We sell science and craft toys online and want a vibrating drawing robot kit for children from six: a small battery toy that shakes itself across a sheet of paper and draws as it goes.
The maker is a toy-kit workshop that assembles by hand, has no automatic line and takes on only small mould tools.

1. Volume: 30,000 kits a year.
2. The robot moves by itself on ordinary paper and draws in three colours at once.
3. It runs at 3 V on two AA cells (IEC R6, up to 14.5 x 50.5 mm). The customer supplies them and changes them without tools.
4. A child builds it with bare hands. There are no tools, wet glue or soldering at home, and no push is above 40 N.
5. The child can see how the current is switched on and off.
6. All the contents, ready to build, fit a carton of 200 x 130 x 50 mm inside and survive a 1 m drop in it.
7. Built, with the pens covered, it is at most 220 mm tall. It weighs at most 60 g without cells.
8. With cells in, it stays standing on a drawing board tilted by 10 degrees.
9. It takes 30 N from a hand on its top, 20 N from a finger on the switch in the direction that it moves, and 10 N when a cell is prised out.
10. A moving part that a child can touch pushes on a finger that holds it with no more than 1 N.
11. The pens still write after 12 months in our warehouse. Dried-out pens are a sure return.
12. Any loose pen cap lets air through to ISO 11540: at least 8 l/min at 1.33 kPa.

# The design

**What the robot has to withstand**

With alkaline cells the robot weighs about 102 g: 56 g of its own and 46 g of cells, or 1.0 N. The shaking force must be well above that. A hand on top gives 30 N, or 10 N a leg. The carton rules out any body more than 50 mm deep, so the frame has to go flat or come apart.

**Three pens that are also the frame**

1. *The pens are the legs.* Three colours give three legs, and at rest, all three tips touch the paper; a fourth would need matched lengths. The alternative is a cup-shaped body with pens clipped round it. At this width it doesn't fit the 50 mm carton, and it adds a piece that does nothing else.

2. *Two plywood plates join the pens.* The top plate holds them on a 20 mm radius, and a ring lower down on 33 mm. With the top plate alone, 10 N at a nib 18 mm further out gives 180 N·mm. A hole 2 mm deep would have to resist that with 90 N at its edges, and the legs would splay. With the ring, the barrel sees 10 N x 5.5 mm = 55 N·mm, under 2 MPa.

3. *The ring has two heights.* It goes on low, round the caps, where the legs stand at their free splay of 5.4 degrees. The child then pushes it 30 mm up, clear of the caps. This spreads the legs by 1.6 degrees, and a 0.6 mm pip on each barrel stops the ring level. Crush nodes 7.25 mm apart pinch the 7.5 mm barrels.

**Keeping the weight low and the shaking high**

4. *The cells lie on the ring and the motor sits on top.* With 6 g of cover, the mass centre is then (53 g x 55 + 21 g x 158 + 22 g x 70 + 6 g x 176) / 102 g = 87 mm above the nibs. The nearest tipping edge is 17.6 mm away, so the robot tips at 11 degrees. With the cells beside the motor the centre rises to 140 mm, and it tips at 7 degrees.

5. *The motor drives an eccentric directly.* It is a 130-size motor, 12,300 rpm free and 3.5 mN·m stalled at 3 V. I allow 0.6 mN·m and 9,700 rpm while shaking, an estimate. The HDPE arm has 3 g·mm of unbalance, and 3.05e-6 kg·m x (1,016 rad/s)² = 3.1 N, three times the weight. A gearbox would multiply the push on a finger. Direct, it is 3.5 / 17.5 = 0.2 N at the arm's tip and 0.7 N at 5 mm from the axis.

6. *The motor is held by fit and glue.* Eight nodes in the plate's opening crush against the can, and a bowl of hot-melt wraps its tail. 30 N on about 100 mm² of glue under the plate is 0.3 MPa, and the cover keeps even that away.

7. *A fixed cover guards the eccentric.* Bare, the hub could push on a finger with 1.5 N, and a hand on top would press the rotor onto the motor's plastic end cap. A PP cup with 1 mm walls stands on the top plate's lobes, with a window over each pen's knob. Three tabs go through the plate, and their ends are melted flat beneath it. 30 N in the middle bends the 1.5 mm roof by 1.1 mm at most, and the arm turns 1.5 mm below it. The cover costs nearly 1 degree of tilt.

**A switch that shows what it does**

8. *An open holder with a knife switch.* A bought slide switch would hide the contact. Here a steel blade turns on one cell's eyelet and swings down behind a bronze finger under the other cell's spring, which puts the cells in series. The tip stands 13 mm out over the side wall for a finger.

9. *The holder lies flat across the ring, on two foam pads.* Both bays then open upwards, clear of the pens. The pads meet the ring's three teeth over a little more than 300 mm². The rear pen is 1 mm from the holder with the ring up. Until it is stuck down, the holder can stand loose in the ring's opening and lean on that pen.

**Pens that neither dry out nor choke**

10. *Each cap has an inner cup inside an open tube.* A plain closed cap seals but lets no air through. The cup seals on the nib holder's nose, 0.1 mm tight. Air passes round it through 7 mm²: 0.6 x 7e-6 m² x 47 m/s = 12 l/min at 1.33 kPa.

11. *Two pips hold each cap.* They spring its mouth oval, which takes less force than a full ring.

**Making**

- Ring and top plate: 2 mm plywood, laser cut. The plate drops out of the ring's opening, which has the same outline, 0.15 mm larger all round for the cut.
- Barrels: 90,000 a year at 129 mm is 11.6 km of one section, so they are extruded in PP and cut to length. A hot punch raises the pip.
- Caps, end plugs and nib holders: moulded PP with 0.6 degrees of draft; side slides form the caps' outsides and the barbs.
- Eccentric: moulded HDPE. Cover: moulded PP, 41 mm across, without slides. Tray: moulded ABS, 58 mm long, the longest moulding. All three suit small tools.
- Eyelets: brass, cold headed. Lead tags, switch contact and blade: stamped strip. Cell springs: coiled wire. Foam pads: die cut.
- Bought: motor, nibs, ink reservoirs, hot-melt and two PVC leads, 150 mm long and 1.3 mm thick.

**Assembly at the workshop**

1. Press the nib holder into the barrel, drop in the reservoir, press in the plug, push in the nib, then click on the cap, which seals the pen for storage.
2. Solder the leads to their tags. Set the four eyelets in the tray over the tags, springs, contact and blade. Stick on the pads with their liners.
3. Push the motor into the top plate and glue it. Press on the eccentric with the shaft's rear end on the bench. Set the cover over it and melt the ends of its three tabs flat under the plate.
4. Solder the leads to the motor last. Head and holder go into the carton as one wired set.

**Assembly at home**

1. Push the three pens into the top plate, caps off.
2. Pass the ring over the nibs and click the caps on from below.
3. Peel the liners and press the holder flat on the ring, leads towards the rear pen.
4. Push the ring up to the pips. Open the switch, fit the cells, pull off the caps and shut the switch.

The cells come out by hand. The pads, glue and eyelets are permanent, so a fault in the holder means a new head, holder and ring.

**Check against the brief**

1. Volume: the processes suit 30,000 a year.
2. Moves and draws: 3.1 N against 1.0 N; the path on paper is to be tested.
3. Two AA cells, 3 V, no tools: met. The clips are 14.6 mm across inside. Of the 55.2 mm between the end walls, a 50.5 mm cell and the plus eyelet leave 3.7 mm for the spring and its seat.
4. Bare hands: met. Pushes up to 40 N: to be tested. I expect up to 30 N on a cap's seal and at least 25 N on the ring.
5. Visible switching: met.
6. Carton: met. The longest piece is 167 mm of 200, the head with its cover is 46 mm high of 50, and ring and pens side by side take 110 mm of 130. Ring, head and holder in a row take 80 + 52 + 58 = 190 mm. Drop: to be tested.
7. Height: met, 202.5 mm of 220. Mass: about 56 g, an estimate, which leaves 4 g for the blade's stops, the ring's catch, the fuse and the wider stance: to be weighed with them.
8. Tilt: met at rest with the caps off, at 11 degrees, and just under with lighter zinc-carbon cells. Missed with the caps on: the mass centre is then 99 mm up and the tipping edge 16 mm away, so it tips at about 9 degrees. A wider stance has to be worked out. The running motor also shakes the robot: to be tested.
9. Loads:
   - Hand on top: the cover passes the 30 N to the plate, clear of the eccentric. The barrels hold, and if the plate slips on its plugs, their collars stop it after 2 mm. But the nibs have no shoulder and could be pushed in by 10 N: to be tested with the caps off. If they slip, the nib holder must grip them over more than its present 2.8 mm.
   - Switch: missed, both thrown fully open and shut. The blade holds, at 580 MPa, but its 0.5 mm edge presses with 20 + 87 = 107 N on the 1.2 mm side wall, at least 178 MPa, and dents the ABS. The pivot's 1.0 mm wall sees 87 N, or 35 MPa: to be tested. With 20 N on the shut blade, the same edge presses on the round spring seat with 20 x 36 / 14 = 51 N and dents it too, so the seat needs a broader rest for it. The tray needs a broader stop for the open blade, further from the pivot; its size has to be worked out, and it may widen the holder.
   - Prising a cell: the rear pad touches only about 65 mm², and 11 N there is 0.17 MPa, more on one side. To be tested.
10. Push on a finger: met. The cover keeps fingers off the arm at speed and off the hub, where the push could reach 3.5 / 2.4 = 1.5 N against your 1 N. The widest gap, over a pen's knob, is 8 x 3.4 mm and lies 18 mm below the hub.
11. Storage for 12 months: to be tested. The seal needs both diameters within about 0.05 mm.
12. Cap air: met by calculation, 12 l/min against 8.

A trade-off that I accept:
- Pulled sideways, across its 0.5 mm thickness, the blade bends well below 20 N.

Two things I don't accept. Only friction stops the ring from sliding down, so a child should support it while pressing cells in. 20 N on the shut blade's tip lands almost wholly on one pen, and a third of the 25 N that I expect on the ring is only 8 N. The barrels need a catch under the raised ring, still to be worked out. And there is no fuse. A stalled motor draws about 2.2 A until the blade is lifted. The red lead needs a resettable fuse at the holder that carries the running current and trips well below 2.2 A, to be tested with the motor stalled. Once tripped, such a fuse stays at about 100 °C, so a place for it clear of the ABS, the cells and fingers has to be worked out.

The model that follows doesn't have the blade's stops, the ring's catch, the fuse or the wider stance yet. All four hold up its release: the switch needs the stops and the catch to take your 20 N, the fuse protects the child, and the capped robot needs the stance to stand at your 10 degrees.

design.py (build123d, millimetres) builds the pieces and their assembly, and ends with product, the parts list, where each made piece names the folder of its shop programs. Its other words: bodies: what moves as one, the first standing still; joins: how the copies of a body hold; joints: a tree, each at 0 in the pose drawn; after: joints that move first; holds_by: the pair that keeps a setting, or hand, or load; loose: taken away before the rest moves; lifted: off the floor for this move; flexible: thin and springy; stops: copies that meet at the end of a range; loops: pins that close a linkage; cables: drawn only; order: each copy with the way it comes from, and how far; show: about six seconds of the product at work; set: formed after fitting; comes_out: pulls right out; along: threaded on before the wire is fixed; flexes: a piece that bends as the hinge; bends: pressed aside as the other moves; in_place: wound, tied or threaded where it sits; yearly: how many are made in a year; spec: the ratings, loads, sizes and flows of such a product; turn: leaves its place by turning; drives: what moves each axis. Part 1 of 2:

FILE: design.py
"""Vibrating drawing robot: three felt-tip pens, two plywood plates, a motor with an eccentric, a cell holder with a knife switch."""
from math import acos, asin, atan, cos, degrees, hypot, pi, radians, sin, sqrt, tan

from build123d import *


DRAFT = 0.6                     # degrees, on all mouldings
SEAT_L = 2.8                    # a moulded seat that grips is straight for this length
BASE = (Align.CENTER, Align.CENTER, Align.MIN)

# Frame
PLY = 2
RING_D, RING_Z = 80, 26         # heights are those of the undersides
PLATE_Z = 163
LOBE_R, DISC_R, LOBE_SPAN = 26, 18, 60
RING_PEN_R, PLATE_PEN_R = 33, 20
LEG_ANGLES = (210, 90, 330)     # yellow, red, blue
SPLAY = degrees(atan((RING_PEN_R - PLATE_PEN_R) / (PLATE_Z - RING_Z)))
RING_LIFT = 30                  # before the first drawing, the ring is pushed from the caps this far up the barrels, and stays there
SPLAY_ROOM = PLY * tan(radians(SPLAY)) + 0.03   # the plate's knob holes are this much longer radially
MOTOR_GRIP = 0.08               # all round the can
CAN_NODE_R, CAN_NODE_H, CAN_NODE_ANGLES = 1.5, 0.15, (-38, -18, 18, 38)     # eight nodes in the motor's opening crush to the can
NODE_R, NODE_GRIP, NODES = 0.6, 0.25, 6         # nodes in the plate's holes crush to the knobs
FLAT_NODE_R, RING_GRIP = 3, 0.25                # nodes in the ring's holes pinch the pens; the grip is more than cut and barrel scatter
KERF = 0.15                     # the top plate is cut from the ring's middle, so the opening is this much larger all round

# Pen
CAP_L, CAP_MOUTH_L, CAP_END_AF, CAP_END_D = 30, 5, 8.7, 10
CAP_MOUTH_D = 7.35              # just inside the barrel's flats, so that the ring's nodes keep their grip for the barrel
CAP_PULL = 25                   # until the cap is clear of the nib
CAP_TURNS = (150, 270, 300)     # yellow, red, blue
CAP_LUG_W, CAP_LUG_L, CAP_LUG_H = 2.4, 6, 0.6
CAP_BORE, SKIRT_BORE, CAP_WALL = 5.9, 6.6, 0.7
CUP_ROOF_D, CUP_OVER, CUP_GRIP, NIB_ROOM = 2.1, 1, 0.1, 0.5     # the cup in the cap seals on the nose
CUP_RIBS, CUP_RIB_L = 3, 3
COLLAR_D, COLLAR_H = 7.4, 1
BARREL_L, BARREL_AF, BARREL_CORNER = 129, 7.5, 2
NIB_COLLAR_D = (BARREL_AF - RING_GRIP, CAP_MOUTH_D)     # foot and top: it leads the ring's nodes from the cap onto the barrel
BARREL_BORE = 5.8
SPIGOT_D, SPIGOT_L = 5.9, 5
BARB_D, BARB_L, BARBS_AT = 6.1, 1, (1.2, 2.8)   # two rings on each spigot
KNOB_D, KNOB_H, KNOB_EDGE, KNOB_CROWN = 6, 5.5, 0.8, 0.3
PEN_CORE_D, PLUG_ROOF = 3.6, 1.2
NECK_D, NECK_L, NOSE_D, NOSE_ROOT_D, NOSE_L = 5.7, 7, 3.2, 4.6, 7
NIB_D, NIB_L, NIB_OUT, NIB_POINT = 2, 30, 4.5, 3
VENT_W = 0.6
RESERVOIR_D = 5.4
CLICK_D, CLICK_W, CLICK_AT = 6.1, 1.8, 3.3      # two pips on the neck, and the cap's groove
CLICK_HOLD, CLICK_LEAD = 15, 10 # their flanks, degrees
NIB_HOLDER_TURN = 60            # pips and gate lie clear of the ring's nodes
NIB_GRIP = 0.2                  # the nib's fibre gives
LEAD_IN = 0.3
BARREL_AT = CAP_L + COLLAR_H    # places along the pen, from the cap's end
PLUG_AT = BARREL_AT + BARREL_L
NIB_AT = CAP_L - NECK_L - NOSE_L - NIB_OUT
CUP_AT = NIB_AT + NIB_OUT + CUP_OVER
RESERVOIR_AT = BARREL_AT + SPIGOT_L
RESERVOIR_L = BARREL_L - 2 * SPIGOT_L
FOOT_Z = CAP_END_D / 2 * sin(radians(SPLAY))
FOOT_R = RING_PEN_R + (RING_Z + PLY / 2 - FOOT_Z) * tan(radians(SPLAY))
# The rising ring spreads the legs: each barrel bends just under its plug
BEND_AT = PLUG_AT - 1
BEND_R, BEND_Z = FOOT_R - BEND_AT * sin(radians(SPLAY)), FOOT_Z + BEND_AT * cos(radians(SPLAY))
SPREAD = degrees(atan((RING_PEN_R - BEND_R) / (BEND_Z - RING_Z - PLY / 2 - RING_LIFT))) - SPLAY
SPREAD_ROOM = PLY * tan(radians(SPLAY + SPREAD))        # the ring's holes are this much longer radially, for the spread pens
# The raised ring stops under a pip on an inner flat of each barrel
PIP_W, PIP_L, PIP_H, PIP_LAND, PIP_ANGLE, PIP_DENT = 2.4, 1.5, 0.6, 0.5, 150, 0.2
BARREL_TURNS = (60, 0, 0)       # yellow, red, blue
PIP_R = (BARREL_AF / 2 + PIP_H) * cos(radians(PIP_ANGLE)) - PIP_W / 2 * sin(radians(PIP_ANGLE))     # its innermost corner, which the ring meets first
PIP_AT = BEND_AT - BARREL_AT - (BEND_Z - RING_Z - PLY - RING_LIFT + PIP_R * sin(radians(SPLAY + SPREAD))) / cos(radians(SPLAY + SPREAD))

# Motor, size 130; z = 0 is the can's front face
MOTOR_Z = 184
MOTOR_D, MOTOR_AF, MOTOR_L, MOTOR_CORNER = 20.4, 15.4, 25.1, 1.5
CAN_L, CAN_WALL, CAN_EDGE, END_EDGE = 22.6, 0.5, 1.3, 2.2
BOSS_D, BOSS_H, REAR_BOSS_D, REAR_BOSS_H = 6.15, 1.6, 10, 2.1
STOP_Z, STOP_W = -3.2, 3        # lanced magnet stops in the round sides
SLIT_X, SLIT_Z, SLIT_L = 4, -11, 6
TAB_W, TAB_L = 3, 4             # the tabs that hold the end cap
KEY_W = 2                       # the end cap's key, in a notch of the can's rim
SHAFT_D, SHAFT_OUT, SHAFT_PLAY = 2, 10, 0.04
BUSH_D, BUSH_L = 5, 1.7
MAGNET_IN_R, MAGNET_W, MAGNET_Z, MAGNET_L = 6.8, 12, -16.2, 12
CORE_D, CORE_Z, CORE_L, CORE_HUB_D, TOOTH_W, SHOE_T, SLOT_GAP = 12.8, -14.5, 9, 4.4, 2, 1, 1.6
INSULATOR_T, SLEEVE_D, SLEEVE_L, COIL_R, COIL_T = 0.4, 3.4, 2.5, (2.5, 4.6), 1.4
WASHER_T, END_FLOAT = 0.4, 0.1
COMMUTATOR_D, COMMUTATOR_Z, COMMUTATOR_L, SEGMENT_T = 3.6, -23.9, 5, 0.3
END_WALL, END_SPIGOT_L = 1, 2.6
BRUSH_T, BRUSH_W, BRUSH_Z = 0.2, 1.6, -23.7
LUG_X, LUG_Y, BLOCK_W, BLOCK_Y = 3.5, 11, 10, (4.5, MOTOR_AF / 2)
MOTOR_GLUE, MOTOR_GLUE_H, MOTOR_GLUE_EDGE = 2, 5, 4.8

# Eccentric; z = 0 is the foot of its hub
ECC_GAP, HUB_D, HUB_H = 3, 4.8, 10.6
ARM_Z, ARM_D, ARM_STEP, WEIGHT_D, ARM_L = 8, 4.8, 8, 5.7, 17.5
ECC_BORE, ARM_CORE_D, ARM_CORE_L = 1.98, 2.2, 9
RIB_R, RIB_BORE, RIBS = 0.4, 1.8, 3                     # crush ribs in the bore
ECC_BORE_L = SHAFT_OUT - BOSS_H - ECC_GAP

# Cover; z = 0 is the top plate's upper face
COVER_R, COVER_H, COVER_WALL, COVER_ROOF = 18.9, 37.5, 1, 1.5       # inside, under the roof; the eccentric sweeps a radius of 17.7
COVER_WINDOW = (8, 5)           # over each plug's knob, with room for the plate to slip down to the collars
COVER_TAB_R, COVER_TAB_ANGLE = 19.75, 20        # a tab beside each knob
COVER_TAB, COVER_SLOT, COVER_HEAD = (0.8, 3), (1, 3.2), (2, 4, 0.7)

# Holder; x across, y along towards the leads, z up from its back. The bays take IEC R6 (AA) cells, up to 14.5 x 50.5.
TRAY_L, TRAY_W, TRAY_H, TRAY_CORNER = 58, 31.5, 14, 3.5
FLOOR_T, SIDE_T, END_T, SIDE_H = 1.1, 1.2, 1.4, 7
BAY_X, BAY_Z = 7.25, 8.3
CLIP_FROM, CLIP_TO, CLIP_WRAP, CLIP_CORNER = 6.6, 20, 45, 1.5       # a 14 mm cell snaps past them by 0.3, the largest by 1.4
CRADLE_X, CRADLE_H = (11.2, 11.8, 12.5), 1.3    # a rib along each side of the floor: its foot, its crest and its back
FLOOR_HOLE_D, FLOOR_HOLE_PITCH, FLOOR_HOLES = 2.8, 7.6, 5
FLOOR_SLOT, SLOT_Y = (5.5, 1.5), 25.8
LEAD_HOLE_W, LEAD_HOLE_X, LEAD_HOLE_Z, LEAD_HOLE_L = 1.7, 2, 2.6, 3.5      # a notch for each lead, in the corner of floor and end wall
RECESS_D, RECESS_DEPTH = 7.6, 0.4
SIGN, SIGN_PIP, SIGN_DEPTH = (4.5, 14), (2, 1.2), 0.15      # a cell's outline in each bay tells which way it goes in
RAMP_H = 0.9                    # leads a cell's pip onto the plus eyelet
TRAY_FILLET = 0.4
PAD_D, PAD_H = 4.6, 0.9         # the eyelets' seats
WALL_Y = TRAY_L / 2 - END_T
EYELET_D, EYELET_BORE, EYELET_HOLE = 2.5, 1.7, 2.6
HEAD_D, HEAD_H, STAR_D, STAR_T, PETAL_W, PETALS = 4.6, 0.5, 5.6, 0.35, 1.3, 6
STRIP_T, CONTACT_T = 0.3, 0.5
TAG_D, TAG_L, TAG_W, TAG_HOLE, TAG_ANGLE = 5, 5.6, 2.2, 1, 45
BLADE_T, BLADE_W, BLADE_EYE_D, BLADE_NECK_R = 0.5, 3.5, 6, 2
BLADE_L, TIP_L, TIP_R, TIP_ANGLE = 32, 3.3, 4, 20       # from the pivot to the bend; beyond it the tip is turned outwards for a finger
BLADE_Y = (BLADE_EYE_D - BLADE_W) / 2                   # the strip's middle; its back runs straight into the eye
BLADE_SHUT = degrees(asin((PAD_D / 2 + BLADE_W / 2 - BLADE_Y) / (2 * BAY_X)))       # it lies on the other bay's spring seat
SIDE_REACH = (TRAY_W / 2 - SIDE_T - BAY_X, BAY_Z - SIDE_H)      # from the pivot to the near side wall's top, on which it lies when thrown right over
BLADE_SWING = 180 + degrees(atan(SIDE_REACH[1] / SIDE_REACH[0]) - asin(BLADE_EYE_D / 2 / hypot(*SIDE_REACH))) - BLADE_SHUT
CONTACT_EYE_D, CONTACT_FOOT, FINGER_X = 8, (-7.1, -4.8), (4.7, 7)       # the finger stands between the bays
FINGER_ROOT, FINGER_R = -4.2, 1
FINGER_LEGS, FINGER_BENDS = (6.7, 0.6, 1), (-30, 65)      # arm, flank and lip, and the bends between them
DIMPLE_D, DIMPLE_H = 0.8, 0.3   # on the blade; the finger clicks over it
DIMPLE_AT = ((2 * BAY_X - sum(FINGER_X) / 2 + BLADE_Y * sin(radians(BLADE_SHUT))) / cos(radians(BLADE_SHUT)), BLADE_Y)
WIRE_D = 0.5
# Half turns of a cell spring, from the eye under the eyelet to the tip: (radius, pitch)
COILS = [(1.6, 0), (2.65, 0), (3.7, 0.7), (3.7, 0.7), (3.55, 3.4), (3.4, 3.4), (3.25, 3.4), (3.1, 3.4), (2.95, 1.4), (2.8, 0.8), (2.65, 0.8)]
PLUS_STACK = BLADE_T            # what lies between the end wall and an eyelet's head
SPRING_STACK = PAD_H + STRIP_T + WIRE_D
PLUS_PAD, CONTACT_PAD = PLUS_STACK - STRIP_T, PAD_H + STRIP_T - CONTACT_T
RAMP_Z = BAY_Z + TAG_D / 2 + 0.1
TAPE_W, TAPE_L, TAPE_T, TAPE_CORNER, TAPE_Y = 30, 9, 1, 0.5, 23        # a pad of double-sided foam tape under each end of the holder
HOLDER_AT, HOLDER_YAW, HOLDER_LEAN, HOLDER_TURN = (1.1, 6, 48.2), -2, 33, 46
HOLDER = Pos(HOLDER_AT) * Rot(0, 0, HOLDER_YAW) * Rot(-HOLDER_LEAN, 0, 0) * Rot(0, 0, -HOLDER_TURN) * Rot(90, 0, 0)
HOLDER_FLAT_Y = -3              # leaves the leads room beside the red pen
HOLDER_FLAT = Pos(0, HOLDER_FLAT_Y, RING_Z + PLY + TAPE_T)
HOLDER_RISE = 34                # degrees; it is drawn forwards and upwards, between the yellow and the blue pen
LEAD_D = 1.3


def on_axis(*points):
    """A half section (r, z) for revolving about Z."""
    with BuildSketch(Plane.XZ) as section:
        Polygon(*points, align=None)
    return section.sketch


def taper(length):
    """What the draft takes off a radius over this length."""
    return length * tan(radians(DRAFT))


def lobed_outline():
    """The top plate's outline; the ring's opening has it too."""
    reach = 2 * LOBE_R
    with BuildSketch() as outline:
        with Locations([Rot(0, 0, a) for a in LEG_ANGLES]):
            Polygon((0, 0), (reach, -reach * tan(radians(LOBE_SPAN / 2))), (reach, reach * tan(radians(LOBE_SPAN / 2))), align=None)
        Circle(LOBE_R, mode=Mode.INTERSECT)
        Circle(DISC_R)
    return outline.sketch


def motor_section(less=0.0, corner=MOTOR_CORNER):
    with BuildSketch() as section:
        Circle(MOTOR_D / 2 - less)
        Rectangle(2 * MOTOR_D, MOTOR_AF - 2 * less, mode=Mode.INTERSECT)
        fillet([v for v in section.vertices() if abs(v.Y) > 1], corner - less)
    return section.sketch


def knob_hole():
    with BuildSketch() as hole:
        SlotCenterToCenter(SPLAY_ROOM, KNOB_D)
        with PolarLocations((KNOB_D - NODE_GRIP) / 2 + NODE_R, NODES, 180 / NODES):
            Circle(NODE_R, mode=Mode.SUBTRACT)
    return hole.sketch


def motor_opening():
    """The can's section, with four nodes on each round side."""
    stand = CAN_NODE_R - CAN_NODE_H - MOTOR_GRIP / 2
    with BuildSketch() as opening:
        add(motor_section(MOTOR_GRIP / 2))
        for angle in CAN_NODE_ANGLES:
            with PolarLocations(MOTOR_D / 2 + stand, 2, angle):
                Circle(CAN_NODE_R, mode=Mode.SUBTRACT)
    return opening.sketch


def make_top_plate():
    hole, opening = knob_hole(), motor_opening()
    with BuildPart() as plate:
        with BuildSketch():
            add(lobed_outline())
            add(opening, mode=Mode.SUBTRACT)
            with PolarLocations(COVER_TAB_R, len(LEG_ANGLES), LEG_ANGLES[1] + COVER_TAB_ANGLE):
                Rectangle(*COVER_SLOT, mode=Mode.SUBTRACT)
            with PolarLocations(PLATE_PEN_R, len(LEG_ANGLES), LEG_ANGLES[1]):
                add(hole, mode=Mode.SUBTRACT)
        extrude(amount=PLY)
    return plate.part


def pen_hole():
    """A hexagon, drawn out radially for the splay. The nodes on its two flats pinch the pen."""
    end, point, half = SPREAD_ROOM / 2, BARREL_AF / sqrt(3), BARREL_AF / 2
    with BuildSketch() as hole:
        Polygon((end + point, 0), (end + point / 2, half), (-end - point / 2, half), (-end - point, 0), (-end - point / 2, -half), (end + point / 2, -half), align=None)
        with GridLocations(0, BARREL_AF - RING_GRIP + 2 * FLAT_NODE_R, 1, 2):
            Circle(FLAT_NODE_R, mode=Mode.SUBTRACT)
    return hole.sketch


def make_ring():
    hole, plate = pen_hole(), lobed_outline()
    with BuildSketch() as opening:
        add(plate)
        offset(amount=KERF, kind=Kind.INTERSECTION)
    with BuildPart() as ring:
        with BuildSketch():
            Circle(RING_D / 2)
            add(opening.sketch, mode=Mode.SUBTRACT)
            with PolarLocations(RING_PEN_R, len(LEG_ANGLES), LEG_ANGLES[1]):
                add(hole, mode=Mode.SUBTRACT)
        extrude(amount=PLY)
    return ring.part


def barrel_outline():
    with BuildSketch() as outline:
        RegularPolygon(BARREL_AF / 2, 6, major_radius=False)
        fillet(outline.vertices(), BARREL_CORNER)
    return outline.sketch


def barrel_tube():
    with BuildPart() as tube:
        with BuildSketch():
            add(barrel_outline())
            Circle(BARREL_BORE / 2, mode=Mode.SUBTRACT)
        extrude(amount=BARREL_L)
    return tube.part


def make_barrel():
    """A hot punch ploughs the ring's stop up from a shallow dent of the same volume"""
    flat, foot, head = BARREL_AF / 2, PIP_AT, PIP_AT + PIP_L
    pip = [(flat, foot), (flat + PIP_H, foot), (flat + PIP_H, foot + PIP_LAND), (flat, head)]
    dent = [(flat, head), (flat - PIP_DENT, head + PIP_DENT), (flat, head + PIP_H * (PIP_L + PIP_LAND) / PIP_DENT)]
    with BuildPart() as barrel:
        add(barrel_tube())
        for section, mode in ((pip, Mode.ADD), (dent, Mode.SUBTRACT)):
            with BuildSketch(Plane.XZ.rotated((0, 0, PIP_ANGLE))):
                Polygon(*section, align=None)
            extrude(amount=PIP_W / 2, both=True, mode=mode)
    return barrel.part


def spigot_side(root, way):
    """A spigot's outside as (r, z), from its root to its end."""
    r = SPIGOT_D / 2
    barbs = [point for z in BARBS_AT for point in ((r, z - LEAD_IN), (BARB_D / 2, z), (r, z + BARB_L))]
    return [(x, root + way * z) for x, z in ((r, 0), *barbs, (r - LEAD_IN / 2, SPIGOT_L))]


def make_end_plug():
    """z = 0 is the barrel's top end. The top plate sits on the straight part of the knob."""
    top, core, knob = COLLAR_H + KNOB_H, PEN_CORE_D / 2, KNOB_D / 2
    roof, seat = top - PLUG_ROOF, top - KNOB_EDGE - SEAT_L
    with BuildPart() as plug:
        revolve(on_axis((core + taper(roof + SPIGOT_L), -SPIGOT_L), *reversed(spigot_side(0, -1)), (COLLAR_D / 2, 0), (COLLAR_D / 2 - taper(COLLAR_H), COLLAR_H),
                        (knob + taper(seat - COLLAR_H), COLLAR_H), (knob, seat), (knob, top), (0, top), (0, roof), (core, roof)), Axis.Z)
        with BuildSketch(Plane.XZ):     # crown
            with BuildLine():
                TangentArc((0, top + KNOB_CROWN), (knob, top), tangent=(1, 0))
                Polyline((knob, top), (0, top), (0, top + KNOB_CROWN))
            make_face()
        revolve(axis=Axis.Z)
        fillet(plug.edges().filter_by(GeomType.CIRCLE).filter_by_position(Axis.Z, top - 0.01, top + 0.01), KNOB_EDGE)
        rings = plug.edges().filter_by(GeomType.CIRCLE)
        fillet([rings.filter_by_position(Axis.Z, z - 0.01, z + 0.01).sort_by(SortBy.RADIUS)[0] for z in (COLLAR_H, roof)], LEAD_IN)
    return plug.part


def click(root_d, mouth):
    """The click's section as (r, z), from the nib's side towards the cap's mouth."""
    height, crest = (CLICK_D - root_d) / 2, mouth - CLICK_AT
    return [(root_d / 2, crest - height / tan(radians(CLICK_LEAD))), (CLICK_D / 2, crest), (root_d / 2, crest + height / tan(radians(CLICK_HOLD)))]


def make_nib_holder():
    """z = 0 is the cap's mouth; the collar above it is the black line on the pen. The neck is loose in the cap, so that two pips can spring the mouth oval."""
    top, tip, core, grip = COLLAR_H + SPIGOT_L, -NECK_L - NOSE_L, PEN_CORE_D / 2, (NIB_D - NIB_GRIP) / 2
    core_end = SEAT_L - NECK_L
    with BuildPart() as holder:
        revolve(on_axis(*click(NECK_D, 0)), Axis.Z)
        Box(CLICK_W, COLLAR_D, 2 * NECK_L, mode=Mode.INTERSECT)
        revolve(on_axis((grip, tip), (NOSE_D / 2, tip), (NOSE_ROOT_D / 2, -NECK_L), (NECK_D / 2, 2 * LEAD_IN - NECK_L),
                        (NECK_D / 2, 0), (NIB_COLLAR_D[0] / 2, 0), (NIB_COLLAR_D[1] / 2, COLLAR_H),
                        *spigot_side(COLLAR_H, 1), (core, top), (core - taper(top - core_end), core_end), (grip, tip + SEAT_L)), Axis.Z)
        with Locations((grip, 0, tip)):     # air groove beside the nib
            Cone(VENT_W / 2 - taper(NOSE_L), VENT_W / 2, NOSE_L, align=BASE, mode=Mode.SUBTRACT)
    return holder.part


def cup_section(out=0.0):
    """The inside of the cap's cup as (r, z), or what lies this far outside it."""
    lip, roof = (NOSE_D + (NOSE_ROOT_D - NOSE_D) * CUP_OVER / NOSE_L - CUP_GRIP) / 2 + out, NIB_AT - NIB_ROOM - out
    return [(0, roof), (CUP_ROOF_D / 2 + out, roof), (lip, CUP_AT), (0, CUP_AT)]


def make_cap():
    """Round at the mouth, flaring to an open hexagon at z = 0. A cup on three ribs seals the nib.
    Air passes round the cup from end to end: 7 mm2, or 12 l/min at 1.33 kPa, where ISO 11540 asks for 8. It pulls off with 15 to 20 N."""
    bore, mouth, groove = CAP_BORE / 2, CAP_MOUTH_D / 2, click(CAP_BORE, CAP_L)
    with BuildPart() as cap:
        for z, across in ((0, CAP_END_AF), (CAP_L, BARREL_AF)):
            with BuildSketch(Plane.XY.offset(z)):
                RegularPolygon(across / 2, 6, major_radius=False)
        loft()
        revolve(on_axis((0, 0), (CAP_END_D / 2, 0), (mouth + taper(CAP_MOUTH_L), CAP_L - CAP_MOUTH_L), (mouth, CAP_L), (0, CAP_L)), Axis.Z, mode=Mode.INTERSECT)
        with BuildSketch(Plane.YZ):     # lug against rolling
            Polygon((bore, 0), (CAP_END_AF / 2 + CAP_LUG_H, 0), (CAP_END_AF / 2 + CAP_LUG_H / 2, CAP_LUG_L), (bore, CAP_LUG_L + 2 * CAP_LUG_H), align=None)
        extrude(amount=CAP_LUG_W / 2, both=True)
        revolve(on_axis((0, 0), (SKIRT_BORE / 2 + taper(CUP_AT), 0), (SKIRT_BORE / 2, CUP_AT), (bore - taper(groove[0][1] - CUP_AT), CUP_AT), *groove,
                        (bore, CAP_L - LEAD_IN), (bore + LEAD_IN / 2, CAP_L), (0, CAP_L)), Axis.Z, mode=Mode.SUBTRACT)
        revolve(on_axis(*cup_section(CAP_WALL)), Axis.Z)
        with Locations((0, 0, CUP_AT)), PolarLocations(0, CUP_RIBS):
            Box((SKIRT_BORE + CAP_WALL) / 2, CAP_WALL, CUP_RIB_L, align=(Align.MIN, Align.CENTER, Align.MAX))
        revolve(on_axis(*cup_section()), Axis.Z, mode=Mode.SUBTRACT)
        lip = cap.edges().filter_by(GeomType.CIRCLE).filter_by_position(Axis.Z, CUP_AT - 0.01, CUP_AT + 0.01).sort_by(SortBy.RADIUS)[0]
        chamfer(lip, LEAD_IN)           # leads the nose into the cup
    return cap.part


def make_nib():
    with BuildPart() as nib:
        revolve(on_axis((0, 0), (0.4, 0), (NIB_D / 2, NIB_POINT), (NIB_D / 2, NIB_L), (0, NIB_L)), Axis.Z)
        fillet(nib.edges().group_by(Axis.Z)[0], 0.3)
        chamfer(nib.edges().group_by(Axis.Z)[-1], LEAD_IN)
    return nib.part


def make_reservoir():
    with BuildPart() as reservoir:
        Cylinder(RESERVOIR_D / 2, RESERVOIR_L, align=BASE)
        Cylinder(NIB_D / 2, NIB_AT + NIB_L - RESERVOIR_AT, align=BASE, mode=Mode.SUBTRACT)      # pierced by the nib
    return reservoir.part


def crush_rib():
    with BuildPart() as rib:
        revolve(on_axis((0, LEAD_IN), (RIB_R / 2, LEAD_IN), (RIB_R, 3 * LEAD_IN), (RIB_R, ECC_BORE_L), (0, ECC_BORE_L)), Axis.Z)
    return rib.part


def make_eccentric():
    rib = crush_rib()
    with BuildPart() as eccentric:
        revolve(on_axis((0, 0), (HUB_D / 2, 0), (HUB_D / 2 + taper(ARM_Z), ARM_Z), (HUB_D / 2 + taper(ARM_Z) - taper(HUB_H - ARM_Z), HUB_H), (0, HUB_H)), Axis.Z)
        fillet(eccentric.edges().group_by(Axis.Z)[-1], 0.3)
        with BuildSketch(Plane.XY.offset(ARM_Z)):
            Polygon((0, 0), (ARM_L, 0), (ARM_L, WEIGHT_D / 2 - 0.3), (ARM_L - 0.3, WEIGHT_D / 2), (ARM_STEP + 1.5, WEIGHT_D / 2), (ARM_STEP, ARM_D / 2), (0, ARM_D / 2), align=None)
        revolve(axis=Axis((0, 0, ARM_Z), (1, 0, 0)))
        revolve(on_axis((0, 0), (ECC_BORE / 2 + LEAD_IN, 0), (ECC_BORE / 2, LEAD_IN), (ECC_BORE / 2, ECC_BORE_L), (0, ECC_BORE_L)), Axis.Z, mode=Mode.SUBTRACT)
        with PolarLocations(RIB_BORE / 2 + RIB_R, RIBS):
            add(rib)
        with Locations(Plane.YZ.offset(ARM_L - ARM_CORE_L) * Pos(0, ARM_Z)):
            Cone(ARM_CORE_D / 2 - taper(ARM_CORE_L), ARM_CORE_D / 2, ARM_CORE_L, align=BASE, mode=Mode.SUBTRACT)
    return eccentric.part


def make_cover():
    """As set: the tabs' ends are melted flat under the top plate."""
    roof = COVER_H - COVER_ROOF
    foot = COVER_R + taper(roof)
    with BuildPart() as cover:
        revolve(on_axis((0, roof), (COVER_R, roof), (foot, 0), (foot + COVER_WALL, 0), (foot + COVER_WALL - taper(COVER_H), COVER_H), (0, COVER_H)), Axis.Z)
        fillet(cover.edges().group_by(Axis.Z)[-1], 1)
        with PolarLocations(COVER_TAB_R, len(LEG_ANGLES), LEG_ANGLES[1]):
            Box(4 * COVER_WALL, COVER_WINDOW[0], 2 * COVER_WINDOW[1], mode=Mode.SUBTRACT)
        with Locations((0, 0, -PLY)), PolarLocations(COVER_TAB_R, len(LEG_ANGLES), LEG_ANGLES[1] + COVER_TAB_ANGLE):
            Box(*COVER_TAB, PLY + COVER_WALL / 2, align=BASE)
            Box(*COVER_HEAD, align=(Align.CENTER, Align.CENTER, Align.MAX))
    return cover.part


def motor_body(length, edge, less=0.0):
    """The motor's section from z = 0 down, with its top edge rounded."""
    with BuildPart() as body:
        extrude(motor_section(less, max(MOTOR_CORNER, edge + less + 0.2)), amount=-length)
        fillet(body.edges().group_by(Axis.Z)[-1], edge)
    return body.part


def make_motor_can():
    with BuildPart() as can:
        add(motor_body(CAN_L, CAN_EDGE))
        Cylinder(BOSS_D / 2, BOSS_H, align=BASE)
        fillet(can.edges().group_by(Axis.Z)[-1], 0.25)
        add(Pos(0, 0, -CAN_WALL) * motor_body(CAN_L, CAN_EDGE - CAN_WALL, CAN_WALL), mode=Mode.SUBTRACT)
        Hole(BUSH_D / 2)
        with BuildSketch(Plane.YZ):     # magnet stops
            with Locations((0, STOP_Z - 1)):
                Circle(STOP_W / 2 + 0.4)
                Rectangle(STOP_W, 2 * STOP_W, align=(Align.CENTER, Align.MIN), mode=Mode.INTERSECT)
            with Locations([(y, -CAN_L) for y in (-TAB_W / 2, TAB_W / 2)]):     # slits beside the tabs
                Rectangle(0.4, 2 * TAB_L)
        extrude(amount=MOTOR_D, both=True, mode=Mode.SUBTRACT)
        with BuildSketch(Plane.XZ):     # rear flat: two lances and the notch for the terminal block
            with Locations((-SLIT_X, SLIT_Z), (SLIT_X, SLIT_Z)):
                Rectangle(1, SLIT_L)
            with Locations((0, -CAN_L)):
                Rectangle(BLOCK_W, 2 * END_SPIGOT_L)
        extrude(amount=-MOTOR_D, mode=Mode.SUBTRACT)
        with Locations((0, -MOTOR_AF / 2, -CAN_L)):     # front flat: the notch for the key
            Box(KEY_W, 4 * CAN_WALL, 2 * KEY_W, mode=Mode.SUBTRACT)
    return can.part


def make_motor_magnet():
    with BuildPart() as magnet:
        with BuildSketch(Plane.XY.offset(MAGNET_Z)):
            Circle(MOTOR_D / 2 - CAN_WALL)
            Circle(MAGNET_IN_R, mode=Mode.SUBTRACT)
            with Locations((SLIT_X + 0.5, 0)):
                Rectangle(MOTOR_D, MAGNET_W, align=(Align.MIN, Align.CENTER), mode=Mode.INTERSECT)
        extrude(amount=MAGNET_L)
    return magnet.part


def make_magnet_spring():
    x, y, r = SLIT_X + 0.25, 0.3 - MAGNET_W / 2, 0.25
    with BuildPart() as spring:
        with BuildLine() as path:
            FilletPolyline((-x, y, MAGNET_Z + MAGNET_L - 2), (-x, y, MAGNET_Z - 1.5), (x, y, MAGNET_Z - 1.5), (x, y, MAGNET_Z + MAGNET_L - 2), radius=2)
        with BuildSketch(Plane(path.line @ 0, z_dir=path.line % 0)):
            Circle(r)
        sweep()
    return spring.part


def make_motor_bush():
    with BuildPart() as bush:
        Cylinder(BUSH_D / 2, BUSH_L, align=BASE)
        Hole((SHAFT_D + SHAFT_PLAY) / 2)
    return bush.part


def brush_line(offset=0.0):
    """The course of a brush: along the commutator, through the terminal block and out as a solder lug."""
    x, y = COMMUTATOR_D / 2 + offset, BLOCK_Y[0] + 1 - offset
    return [(x, -1.5), (x, y), (LUG_X + offset, y), (LUG_X + offset, LUG_Y)]


def make_motor_brush():
    with BuildPart() as brush:
        with BuildSketch():
            Polygon(*brush_line(BRUSH_T), *reversed(brush_line()), align=None)
        extrude(amount=BRUSH_W / 2, both=True)
        with Locations(Plane.YZ * Pos(LUG_Y - 1, 0)):
            Hole(0.4)
    return brush.part


def make_motor_end_cap():
    mouth = END_SPIGOT_L - CAN_L
    with BuildPart() as cap:
        add(Pos(0, 0, -MOTOR_L) * Rot(0, 180, 0) * motor_body(MOTOR_L - CAN_L, END_EDGE))
        extrude(Pos(0, 0, -CAN_L) * motor_section(CAN_WALL), amount=END_SPIGOT_L)
        with Locations((0, -MOTOR_AF / 2, -CAN_L)):
            Box(KEY_W, 2 * CAN_WALL, KEY_W, align=(Align.CENTER, Align.MIN, Align.MIN))
        with Locations((0, 0, -MOTOR_L - REAR_BOSS_H)):
            Cylinder(REAR_BOSS_D / 2, REAR_BOSS_H, align=BASE)
        fillet(cap.edges().group_by(Axis.Z)[0], 1)
        add(Pos(0, 0, END_WALL - MOTOR_L) * Rot(0, 180, 0) * motor_body(MOTOR_L, END_WALL, CAN_WALL + END_WALL), mode=Mode.SUBTRACT)
        with Locations((0, BLOCK_Y[0], END_WALL / 2 - MOTOR_L)):
            Box(BLOCK_W, BLOCK_Y[1] - BLOCK_Y[0], mouth + MOTOR_L - END_WALL / 2, align=(Align.CENTER, Align.MIN, Align.MIN))
        with BuildSketch(Plane.XY.offset(BRUSH_Z)):     # grooves for the brushes
            Polygon(*brush_line(BRUSH_T), *reversed(brush_line()), align=None)
            mirror(about=Plane.YZ)
        extrude(amount=CAN_L, mode=Mode.SUBTRACT)
        with Locations((0, 0, END_WALL - MOTOR_L)):
            CounterBoreHole(SHAFT_D / 2 + 0.2, BUSH_D / 2, BUSH_L)
    return cap.part


def make_motor_shaft():
    with BuildPart() as shaft:
        with Locations((0, 0, -MOTOR_L - REAR_BOSS_H)):
            Cylinder(SHAFT_D / 2, MOTOR_L + REAR_BOSS_H + SHAFT_OUT, align=BASE)
        chamfer(shaft.edges().filter_by(GeomType.CIRCLE), 0.2)
    return shaft.part


def pole_section(diameter):
    with BuildSketch() as section:
        Circle(diameter / 2)
        Circle(CORE_D / 2 - SHOE_T, mode=Mode.SUBTRACT)
        with PolarLocations(CORE_D / 2, 3, 60):
            Rectangle(4 * SHOE_T, SLOT_GAP, mode=Mode.SUBTRACT)
        with PolarLocations(0, 3):
            Rectangle(CORE_D / 2 - SHOE_T + 0.2, TOOTH_W, align=(Align.MIN, Align.CENTER))
        Circle(CORE_HUB_D / 2)
        Circle(SHAFT_D / 2, mode=Mode.SUBTRACT)
    return section.sketch


def make_rotor_core():
    with BuildPart() as core:
        extrude(pole_section(CORE_D), amount=CORE_L)
    return core.part


def make_core_insulator():
    with BuildPart() as insulator:
        extrude(pole_section(CORE_D - 0.6), amount=INSULATOR_T)
        Cylinder(SLEEVE_D / 2, SLEEVE_L, align=BASE)
        Hole(SHAFT_D / 2)
    return insulator.part


def make_rotor_coil():
    length = CORE_L + 2 * INSULATOR_T
    with BuildPart() as coil:
        with BuildSketch(Plane.YZ.offset(COIL_R[0])):
            RectangleRounded(TOOTH_W + 2 * COIL_T, length + 2 * COIL_T, COIL_T)
            Rectangle(TOOTH_W, length, mode=Mode.SUBTRACT)
        extrude(amount=COIL_R[1] - COIL_R[0])
    return coil.part


def make_commutator_hub():
    with BuildPart() as hub:
        Cylinder(COMMUTATOR_D / 2 - SEGMENT_T, COMMUTATOR_L, align=BASE)
        with Locations((0, 0, COMMUTATOR_L)):
            Cylinder(CORE_HUB_D / 2, CORE_Z - SLEEVE_L - COMMUTATOR_Z - COMMUTATOR_L, align=BASE)
        Hole(SHAFT_D / 2)
    return hub.part


def make_commutator_segment():
    """One of three, with the tag that rises to the coil."""
    r, coil = COMMUTATOR_D / 2, CORE_Z - INSULATOR_T - COIL_T - COMMUTATOR_Z
    with BuildPart() as segment:
        revolve(on_axis((r - SEGMENT_T, 0), (r, 0), (r, COMMUTATOR_L), (r - SEGMENT_T, COMMUTATOR_L)).rotate(Axis.Z, -52), Axis.Z, 104)
        extrude(on_axis((r - 0.1, COMMUTATOR_L - SEGMENT_T), (COIL_R[0] + 1, COMMUTATOR_L - SEGMENT_T), (COIL_R[0] + 1, coil), (COIL_R[0] + 1 - SEGMENT_T, coil),
                        (COIL_R[0] + 1 - SEGMENT_T, COMMUTATOR_L), (r - 0.1, COMMUTATOR_L)), amount=0.4, both=True)
    return segment.part


def make_thrust_washer():
    with BuildPart() as washer:
        Cylinder(CORE_HUB_D / 2, WASHER_T, align=BASE)
        Hole(SHAFT_D / 2)
    return washer.part


def make_motor_glue():
    """A bowl of hot-melt under the top plate, round the can's rim and the end cap; the lugs and the rear boss stay free."""
    bowl, motor = motor_body(MOTOR_GLUE_H, MOTOR_GLUE_EDGE, -MOTOR_GLUE), motor_body(MOTOR_L, CAN_EDGE)
    with BuildPart() as glue:
        add(Pos(0, 0, -MOTOR_GLUE_H) * Rot(0, 180, 0) * bowl)
        add(Pos(0, 0, MOTOR_Z - MOTOR_L - PLATE_Z) * Rot(0, 180, 0) * motor, mode=Mode.SUBTRACT)
        with BuildSketch():
            SlotCenterPoint((0, MOTOR_AF), (0, 0), BLOCK_W + 1)
        extrude(amount=-MOTOR_GLUE_H, mode=Mode.SUBTRACT)
    return glue.part


CLIP_R = TRAY_W / 2 - SIDE_T - BAY_X
# Eyelets as (x, end, what the end wall's pad adds): end 1 has the leads, end -1 the switch
EYELETS = {"plus": (BAY_X, 1, PLUS_PAD), "minus": (-BAY_X, 1, PAD_H), "pivot": (-BAY_X, -1, 0), "contact": (BAY_X, -1, CONTACT_PAD)}


def end_wall(end):
    """The inner face of an end wall; its normal points into the tray."""
    return Plane((0, end * WALL_Y, 0), x_dir=(end, 0, 0), z_dir=(0, -end, 0))


def clip_point(r, angle):
    return BAY_X + r * cos(radians(angle)), BAY_Z + r * sin(radians(angle))


def clip_blank():
    """A clip that rises from the side wall and wraps over the cell."""
    half = TRAY_W / 2
    outer = half - taper(BAY_Z) - BAY_X
    with BuildPart() as clip:
        with BuildSketch(Plane.XZ):
            with BuildLine():
                Polyline(clip_point(CLIP_R, 0), (half - SIDE_T, SIDE_H), (half - taper(SIDE_H), SIDE_H), clip_point(outer, 0))
                ThreePointArc(clip_point(outer, 0), clip_point(outer, CLIP_WRAP / 2), clip_point(outer, CLIP_WRAP))
                Line(clip_point(outer, CLIP_WRAP), clip_point(CLIP_R, CLIP_WRAP))
                ThreePointArc(clip_point(CLIP_R, CLIP_WRAP), clip_point(CLIP_R, CLIP_WRAP / 2), clip_point(CLIP_R, 0))
            make_face()
        extrude(amount=CLIP_TO, both=True)
        with BuildSketch(Plane.YZ) as side:
            with Locations((0, SIDE_H)):
                Trapezoid(CLIP_TO - CLIP_FROM, clip_point(outer, CLIP_WRAP)[1] - 0.2 - SIDE_H, 90 - 2 * DRAFT, align=(Align.CENTER, Align.MIN))
            fillet(side.vertices().group_by(Axis.Y)[-1], CLIP_CORNER)
        extrude(amount=TRAY_W, mode=Mode.INTERSECT)
    return clip.part


def drafted_wall(end):
    """That face with its draft."""
    return Plane(end_wall(end).location * Pos(0, BAY_Z - PAD_D) * Rot(-DRAFT, 0, 0) * Pos(0, PAD_D - BAY_Z))


def end_plate():
    with BuildPart() as plate:
        with BuildSketch(end_wall(1).offset(-END_T)) as wall:
            Trapezoid(TRAY_W, TRAY_H, 90 - DRAFT, align=(Align.CENTER, Align.MIN))
            fillet(wall.vertices().group_by(Axis.Y)[-1], TRAY_CORNER)
        extrude(amount=2 * END_T)
        split(bisect_by=drafted_wall(1), keep=Keep.BOTTOM)
    return plate.part


def clip_room():
    """The room under a clip, open through the floor so that the mould can form it."""
    tip = clip_point(CLIP_R, CLIP_WRAP)
    with BuildPart() as room:
        with BuildSketch(Plane.XZ):
            with BuildLine():
                Polyline(tip, (tip[0] - taper(tip[1]), 0), (BAY_X + CLIP_R + taper(BAY_Z), 0), clip_point(CLIP_R, 0))
                ThreePointArc(clip_point(CLIP_R, 0), clip_point(CLIP_R, CLIP_WRAP / 2), tip)
            make_face()
        extrude(amount=(CLIP_TO - CLIP_FROM) / 2, both=True)
    return room.part


def over_plus_slot(*profile):
    """A section (y, z) on the plus eyelet's centre line, as wide as the slot in the floor, with draft."""
    with BuildPart() as part:
        with BuildSketch(Plane.YZ):
            Polygon(*profile, align=None)
        extrude(amount=TRAY_W, both=True)
        with BuildSketch(Plane.XZ):
            with Locations((BAY_X, 0)):
                Trapezoid(FLOOR_SLOT[0], TRAY_H, 90 - DRAFT, align=(Align.CENTER, Align.MIN))
        extrude(amount=-TRAY_L, mode=Mode.INTERSECT)
    return part.part


def plus_ramp():
    """Rises from the end wall's top edge to just under the plus eyelet's face."""
    foot, root = WALL_Y - RAMP_H, WALL_Y + END_T / 2
    return over_plus_slot((foot, 0), (root, 0), (root, TRAY_H), (WALL_Y + taper(TRAY_H), TRAY_H), (foot, RAMP_Z + LEAD_IN))


def ramp_room():
    """The room for tag and eyelet under the ramp, open through the floor so that the mould can form it."""
    pad, lean = WALL_Y - PLUS_PAD, taper(RAMP_Z)
    return over_plus_slot((pad + lean - FLOOR_SLOT[1], 0), (pad + lean, 0), (pad, RAMP_Z), (pad + 2 * lean - FLOOR_SLOT[1], RAMP_Z))


def lead_notches():
    """The leads leave by the end wall's foot, so that they stay free when the holder is stuck down."""
    with BuildPart() as notches:
        with BuildSketch(end_wall(1).offset(-END_T)):
            with Locations((-LEAD_HOLE_X, LEAD_HOLE_Z), (LEAD_HOLE_X, LEAD_HOLE_Z)):
                Circle(LEAD_HOLE_W / 2)
                Rectangle(LEAD_HOLE_W, LEAD_HOLE_Z, align=(Align.CENTER, Align.MAX))
        extrude(amount=LEAD_HOLE_L)
    return notches.part


CLIP_PLACES = [Rot(0, 0, a) * Pos(0, end * (CLIP_FROM + CLIP_TO) / 2) for a in (0, 180) for end in (1, -1)]


def make_tray():
    half, inner, clip, room, plate = TRAY_W / 2, TRAY_W / 2 - SIDE_T, clip_blank(), clip_room(), end_plate()
    ramp, under_ramp, notches = plus_ramp(), ramp_room(), lead_notches()
    with BuildPart() as tray:
        with BuildSketch(Plane.XZ):                 # floor and low side walls
            Polygon((-half, 0), (half, 0), (half - taper(SIDE_H), SIDE_H), (inner, SIDE_H), (inner - taper(SIDE_H - FLOOR_T), FLOOR_T),
                    (taper(SIDE_H - FLOOR_T) - inner, FLOOR_T), (-inner, SIDE_H), (taper(SIDE_H) - half, SIDE_H), align=None)
        extrude(amount=WALL_Y + END_T / 2, both=True)
        with PolarLocations(0, 2):
            add(plate)
        fillet([e for e in tray.edges() if abs(e.center().X) < inner + 0.01 and abs(e.center().Y) < WALL_Y + 0.2 and FLOOR_T - 0.01 < e.center().Z < SIDE_H - 1], TRAY_FILLET)
        with BuildSketch(Plane.XZ):
            foot, crest, back = CRADLE_X
            Polygon((foot, FLOOR_T), (back, FLOOR_T), (back, FLOOR_T + CRADLE_H), (crest, FLOOR_T + CRADLE_H), align=None)
            mirror(about=Plane.YZ)
        extrude(amount=CLIP_TO, both=True)
        with Locations(CLIP_PLACES):
            add(clip)
            add(room, mode=Mode.SUBTRACT)           # a slot in the floor under each clip
        add(ramp)
        add(under_ramp, mode=Mode.SUBTRACT)
        for x, end, pad in EYELETS.values():
            if pad > PLUS_PAD:                      # the springs' seats
                with BuildSketch(drafted_wall(end).offset(pad)):
                    with Locations((end * x, BAY_Z)):
                        Circle(PAD_D / 2)
                        Trapezoid(PAD_D + 2 * taper(BAY_Z), BAY_Z - FLOOR_T / 2, 90 - DRAFT, align=(Align.CENTER, Align.MAX))
                extrude(amount=-pad - END_T / 2)
            with Locations(end_wall(end) * Pos(end * x, BAY_Z, -END_T) * Rot(180, 0, 0)):
                CounterBoreHole(EYELET_HOLE / 2, RECESS_D / 2, RECESS_DEPTH, 2 * END_T)
        with BuildSketch():
            with GridLocations(0, FLOOR_HOLE_PITCH, 1, FLOOR_HOLES):
                Circle(FLOOR_HOLE_D / 2)
            with Locations((-BAY_X, SLOT_Y)):
                Rectangle(*FLOOR_SLOT)
        extrude(amount=FLOOR_T, mode=Mode.SUBTRACT)
        add(notches, mode=Mode.SUBTRACT)
        with BuildSketch(Plane.XY.offset(FLOOR_T)):
            with PolarLocations(BAY_X, 2):
                Rectangle(*SIGN)
                with Locations((0, SIGN[1] / 2)):
                    Rectangle(*SIGN_PIP, align=(Align.CENTER, Align.MIN))
        extrude(amount=-SIGN_DEPTH, mode=Mode.SUBTRACT)
    return tray.part


def eyelet_grip(stack):
    return stack + END_T - RECESS_DEPTH


def eyelet_section(length):
    """Head on z = 0, tube below it."""
    return [(EYELET_BORE / 2, -length), (EYELET_D / 2, -length), (EYELET_D / 2, 0), (HEAD_D / 2, 0), (HEAD_D / 2, HEAD_H / 2), (HEAD_D / 2 - 0.6, HEAD_H), (EYELET_BORE / 2, HEAD_H)]


def eyelet(stack):
    """As set: the tube's end is split into a star outside the end wall."""
    grip = eyelet_grip(stack)
    with BuildPart() as part:
        revolve(on_axis(*eyelet_section(grip)), Axis.Z)
        with BuildSketch(Plane.XY.offset(-grip)):
            with PolarLocations(0, PETALS):
                Rectangle(STAR_D, PETAL_W, align=(Align.MIN, Align.CENTER))
            Circle(STAR_D / 2, mode=Mode.INTERSECT)
            Circle(EYELET_BORE / 2, mode=Mode.SUBTRACT)
        extrude(amount=-STAR_T)
    return part.part


def make_plus_eyelet():
    return eyelet(PLUS_STACK)


def make_spring_eyelet():
    return eyelet(SPRING_STACK)


def make_lead_tag():
    with BuildPart() as tag:
        with BuildSketch() as outline:
            Circle(TAG_D / 2)
            SlotCenterPoint((TAG_L / 2, 0), (TAG_L, 0), TAG_W)
            fillet([v for v in outline.vertices() if 0 < v.X < TAG_D / 2], 0.5)
            Circle(EYELET_HOLE / 2, mode=Mode.SUBTRACT)
            with Locations((TAG_L, 0)):
                Circle(TAG_HOLE / 2, mode=Mode.SUBTRACT)
        extrude(amount=STRIP_T)
    return tag.part


def make_foam_pad():
    with BuildPart() as pad:
        with BuildSketch():
            RectangleRounded(TAPE_W, TAPE_L, TAPE_CORNER)
        extrude(amount=TAPE_T)
    return pad.part


def blade_arm():
    """What stays flat of the blade: the eye on the origin, and the strip up to the bend."""
    with BuildSketch() as outline:
        Circle(BLADE_EYE_D / 2)
        with Locations((0, BLADE_Y)):
            Rectangle(BLADE_L, BLADE_W, align=(Align.MIN, Align.CENTER))
        fillet([v for v in outline.vertices() if 0 < v.X < BLADE_EYE_D / 2 and v.Y < 0], BLADE_NECK_R)
        Circle(EYELET_HOLE / 2, mode=Mode.SUBTRACT)
    return outline.sketch


def blade_tip(length):
    """The rounded tip, laid flat beyond the arm."""
    with BuildSketch() as outline:
        with Locations((BLADE_L + length - BLADE_W / 2, BLADE_Y)):
            Rectangle(length - BLADE_W / 2, BLADE_W, align=(Align.MAX, Align.CENTER))
            Circle(BLADE_W / 2)
    return outline.sketch


def make_blade():
    """The dimple stands on the side of the contact's finger, z < 0; the tip is turned the other way."""
    arm, tip, bend = blade_arm(), blade_tip(TIP_L), Axis((BLADE_L, 0, BLADE_T + TIP_R), (0, -1, 0))
    with BuildPart() as blade:
        extrude(arm, amount=BLADE_T)
        revolve(blade.faces().sort_by(Axis.X)[-1], bend, TIP_ANGLE)
        extrude(tip.rotate(bend, TIP_ANGLE), amount=BLADE_T)
        for z, mode in ((0, Mode.ADD), (BLADE_T, Mode.SUBTRACT)):
            with Locations((*DIMPLE_AT, z - DIMPLE_H)):
                Cone(DIMPLE_D / 2, DIMPLE_D / 2 + DIMPLE_H, DIMPLE_H, align=BASE, mode=mode)
    return blade.part


def contact_flat():
    """What stays flat of the switch contact: the eye, and the foot that the floor keeps from turning."""
    with BuildSketch() as outline:
        Circle(CONTACT_EYE_D / 2)
        Polygon((PAD_D / 2, 0), (PAD_D / 2, CONTACT_FOOT[1]), (FINGER_X[0], CONTACT_FOOT[1]), (FINGER_X[0], FINGER_ROOT), (FINGER_X[1], FINGER_ROOT),
                (FINGER_X[1], CONTACT_FOOT[0]), (-PAD_D / 2, CONTACT_FOOT[0]), (-PAD_D / 2, 0), align=None)
        fillet([v for v in outline.vertices() if v.Y < FINGER_ROOT - 0.1], 0.4)
        Circle(EYELET_HOLE / 2, mode=Mode.SUBTRACT)
    return outline.sketch

def make_switch_contact():
    """The finger ends in a V towards the end wall. Its lip leads the blade in behind it, and it clicks over the blade's dimple.
    It is drawn free, 0.4 into the shut blade, on which it presses with about 1.5 N."""
    middle = sum(FINGER_X) / 2
    with BuildPart() as contact:
        extrude(contact_flat(), amount=CONTACT_T)
        with BuildLine(Plane.YZ.offset(middle)) as course:
            points, heading = [Vector(FINGER_ROOT, CONTACT_T / 2)], Vector(1, 0)
            for leg, before, after in zip(FINGER_LEGS, (0, *FINGER_BENDS), (*FINGER_BENDS, 0)):
                heading = heading.rotate(Axis.Z, before)
                points.append(points[-1] + heading * (leg + (FINGER_R + CONTACT_T / 2) * sum(tan(radians(abs(a) / 2)) for a in (before, after))))
            FilletPolyline(*[(p.X, p.Y) for p in points], radius=FINGER_R + CONTACT_T / 2)
        with BuildSketch(Plane.XZ.offset(-FINGER_ROOT)):
            with Locations((middle, CONTACT_T / 2)):
                Rectangle(FINGER_X[1] - FINGER_X[0], CONTACT_T)
        sweep(path=course.line)
    return contact.part


def make_cell_spring():
    """A conical spring with an eye at its base; z = 0 is its seat. It stands free; a cell shortens it by 5.7 to 7, with 4 to 6 N."""
    points, x, z = [], COILS[0][0], WIRE_D / 2
    for k, (r, pitch) in enumerate(COILS):
        way = -1 if k % 2 else 1
        points += [(x - way * r * (1 - cos(pi * i / 8)), way * r * sin(pi * i / 8), z + pitch * i / 16) for i in range(8)]
        x, z = x - way * 2 * r, z + pitch / 2
    with BuildPart() as spring:
        with BuildLine():
            path = Spline(*points, (x, 0, z))
        with BuildSketch(Plane(path @ 0, z_dir=path % 0)):
            Circle(WIRE_D / 2)
        sweep(is_frenet=True)
    return spring.part


# Places
LEGS = [Rot(0, 0, a) * Pos(FOOT_R, 0, FOOT_Z) * Rot(0, -SPLAY, 0) for a in LEG_ANGLES]
MOTOR = Pos(0, 0, MOTOR_Z)
ROTOR = MOTOR * Rot(0, 0, 30)
POLES = [ROTOR * Rot(0, 0, a) for a in (0, 120, 240)]


def seat(name, height):
    """On the axis of an eyelet, this far from the end wall's inner face."""
    x, end, _ = EYELETS[name]
    return HOLDER * end_wall(end).location * Pos(end * x, BAY_Z, height)


TAGS = [seat("plus", PLUS_PAD) * Rot(0, 0, TAG_ANGLE - 180), seat("minus", PAD_H) * Rot(0, 0, -TAG_ANGLE)]


def at(place, *point):
    return list((place * Pos(*point)).position)


def along(place, *way):
    return list((place * Pos(*way)).position - place.position)


def laying():
    """How the holder is laid flat: the way and the length of a slide, then the point, axis and angle of a turn."""
    move = HOLDER_FLAT * HOLDER.inverse()
    pairs = [(Vector(way), Vector(along(move, *way))) for way in ((1, 0, 0), (0, 1, 0), (0, 0, 1))]
    about = sum((before.cross(after) for before, after in pairs), Vector()).normalized()
    angle = acos((sum(before.dot(after) for before, after in pairs) - 1) / 2)
    way = Vector(0, -1, 0).rotate(Axis.X, -HOLDER_RISE)
    length = move.position.dot(about) / way.dot(about)
    chord = move.position - way * length
    return list(way), length, list((chord + about.cross(chord) / tan(angle / 2)) / 2), list(about), degrees(angle)


if __name__ == "__main__":
    barrel, cap, plug, nib_holder, nib, reservoir = make_barrel(), make_cap(), make_end_plug(), make_nib_holder(), make_nib(), make_reservoir()
    magnet, bush, brush, insulator, coil, segment = make_motor_magnet(), make_motor_bush(), make_motor_brush(), make_core_insulator(), make_rotor_coil(), make_commutator_segment()
    plus_eyelet, spring_eyelet, tag, spring, pad = make_plus_eyelet(), make_spring_eyelet(), make_lead_tag(), make_cell_spring(), make_foam_pad()
    yellow, red, blue = LEGS
    assembly = Compound(children=[
        Pos(0, 0, RING_Z) * make_ring(),  # Ring-1
        Pos(0, 0, PLATE_Z) * make_top_plate(),  # Top plate-1
        yellow * Pos(0, 0, BARREL_AT) * Rot(0, 0, BARREL_TURNS[0]) * barrel,  # Yellow barrel-1
        red * Pos(0, 0, BARREL_AT) * Rot(0, 0, BARREL_TURNS[1]) * barrel,  # Red barrel-1
        blue * Pos(0, 0, BARREL_AT) * Rot(0, 0, BARREL_TURNS[2]) * barrel,  # Blue barrel-1
        yellow * Rot(0, 0, CAP_TURNS[0]) * cap,  # Yellow cap-1
        red * Rot(0, 0, CAP_TURNS[1]) * cap,  # Red cap-1
        blue * Rot(0, 0, CAP_TURNS[2]) * cap,  # Blue cap-1
        yellow * Pos(0, 0, NIB_AT) * nib,  # Yellow nib-1
        red * Pos(0, 0, NIB_AT) * nib,  # Red nib-1
        blue * Pos(0, 0, NIB_AT) * nib,  # Blue nib-1
        yellow * Pos(0, 0, RESERVOIR_AT) * reservoir,  # Yellow reservoir-1
        red * Pos(0, 0, RESERVOIR_AT) * reservoir,  # Red reservoir-1
        blue * Pos(0, 0, RESERVOIR_AT) * reservoir,  # Blue reservoir-1
        *[leg * Pos(0, 0, PLUG_AT) * plug for leg in LEGS],  # End plug
        *[leg * Pos(0, 0, CAP_L) * Rot(0, 0, NIB_HOLDER_TURN) * nib_holder for leg in LEGS],  # Nib holder
        MOTOR * make_motor_can(),  # Motor can-1
        MOTOR * make_motor_end_cap(),  # Motor end cap-1
        *[MOTOR * Rot(0, 0, a) * magnet for a in (0, 180)],  # Motor magnet
        MOTOR * make_magnet_spring(),  # Magnet spring-1
        *[MOTOR * Pos(0, 0, z) * bush for z in (-CAN_WALL, END_WALL - MOTOR_L - BUSH_L)],  # Motor bush
        *[MOTOR * Pos(0, 0, BRUSH_Z + BRUSH_W / 2) * Rot(0, a, 0) * brush for a in (0, 180)],  # Motor brush
        ROTOR * make_motor_shaft(),  # Motor shaft-1
        ROTOR * Pos(0, 0, CORE_Z) * make_rotor_core(),  # Rotor core-1
        *[ROTOR * Pos(0, 0, z) * Rot(a, 0, 0) * insulator for z, a in ((CORE_Z + CORE_L, 0), (CORE_Z, 180))],  # Core insulator
        *[pole * Pos(0, 0, CORE_Z + CORE_L / 2) * coil for pole in POLES],  # Rotor coil
        ROTOR * Pos(0, 0, COMMUTATOR_Z) * make_commutator_hub(),  # Commutator hub-1
        *[pole * Pos(0, 0, COMMUTATOR_Z) * segment for pole in POLES],  # Commutator segment
        ROTOR * Pos(0, 0, -CAN_WALL - END_FLOAT - WASHER_T) * make_thrust_washer(),  # Thrust washer-1
        MOTOR * Pos(0, 0, BOSS_H + ECC_GAP) * make_eccentric(),  # Eccentric-1
        Pos(0, 0, PLATE_Z + PLY) * make_cover(),  # Cover-1
        Pos(0, 0, PLATE_Z) * make_motor_glue(),  # Motor glue-1
        HOLDER * make_tray(),  # Tray-1
        *[seat(name, PLUS_STACK) * plus_eyelet for name in ("plus", "pivot")],  # Plus eyelet
        *[seat(name, SPRING_STACK) * spring_eyelet for name in ("minus", "contact")],  # Spring eyelet
        *[seat(name, PAD_H + STRIP_T) * spring for name in ("minus", "contact")],  # Cell spring
        *[place * tag for place in TAGS],  # Lead tag
        seat("contact", CONTACT_PAD) * make_switch_contact(),  # Switch contact-1
        seat("pivot", BLADE_T) * Rot(0, 180, BLADE_SHUT) * make_blade(),  # Blade-1
        *[HOLDER * Pos(0, end * TAPE_Y, -TAPE_T) * pad for end in (1, -1)],  # Foam pad
    ])

COLOURS = {"Yellow": "#f7d21e plastic", "Red": "#c8202a plastic", "Blue": "#1f3096 plastic"}
BLACK, WHITE, RED = "#141414 plastic", "#ecebe6 plastic", "#d8242c plastic"
MOTOR_NAME = "DC motor, size 130, 1.5 to 3 V, 12300 rpm and 0.15 A free, 3.5 mNm stalled"
MOTOR_FIXED = {"Motor can": (1, "steel DC01", "zinc steel", 6.0), "Motor end cap": (1, "PA6", WHITE, 0.8), "Motor magnet": (2, "ferrite", "dark grey paint", 2.2),
               "Magnet spring": (1, "spring steel", "steel", 0.05), "Motor bush": (2, "sintered bronze", "bronze", 0.2), "Motor brush": (2, "phosphor bronze", "copper", 0.04)}
MOTOR_TURNING = {"Motor shaft": (1, "hardened shaft steel", "steel", 0.9), "Rotor core": (1, "electrical steel M400-50A", "steel", 4.3), "Core insulator": (2, "PA6", WHITE, 0.04),
                 "Rotor coil": (3, "copper", "copper", 0.45), "Commutator hub": (1, "PA6", WHITE, 0.04), "Commutator segment": (3, "copper", "copper", 0.05), "Thrust washer": (1, "acetal (POM)", WHITE, 0.01)}
UP = [along(leg, 0, 0, 1) for leg in LEGS]
DOWN = [along(leg, 0, 0, -1) for leg in LEGS]
LAY_WAY, LAY_SLIDE, LAY_AT, LAY_ABOUT, LAY_TURN = laying()
LAID = {"holder.slide": LAY_SLIDE, "holder.turn": LAY_TURN}


def copies(parts):
    return [f"{name}-{k + 1}" for name, (count, *_) in parts.items() for k in range(count)]


def pen_steps(k, colour):
    return {"group": f"{colour} pen", "steps": [
        {"put": [f"{colour} barrel-1"]},
        {"put": [f"Nib holder-{k + 1}"], "from": DOWN[k], "travel": 10},
        {"put": [f"{colour} reservoir-1"], "from": UP[k], "travel": BARREL_L},
        {"put": [f"End plug-{k + 1}"], "from": UP[k], "travel": 10},
        {"put": [f"{colour} nib-1"], "from": DOWN[k], "travel": NIB_L}]}


def eyelet_steps(name, *stack):
    """What lies under an eyelet goes on from inside the tray, and the eyelet last."""
    return [*({"put": [copy], "path": [along(seat(name, 0), 0, 0, RAMP_H), along(HOLDER, 0, 0, 20)]} for copy in stack[:-1]),
            {"put": [stack[-1]], "path": [along(seat(name, 0), 0, 0, 14), along(HOLDER, 0, 0, 20)]}]
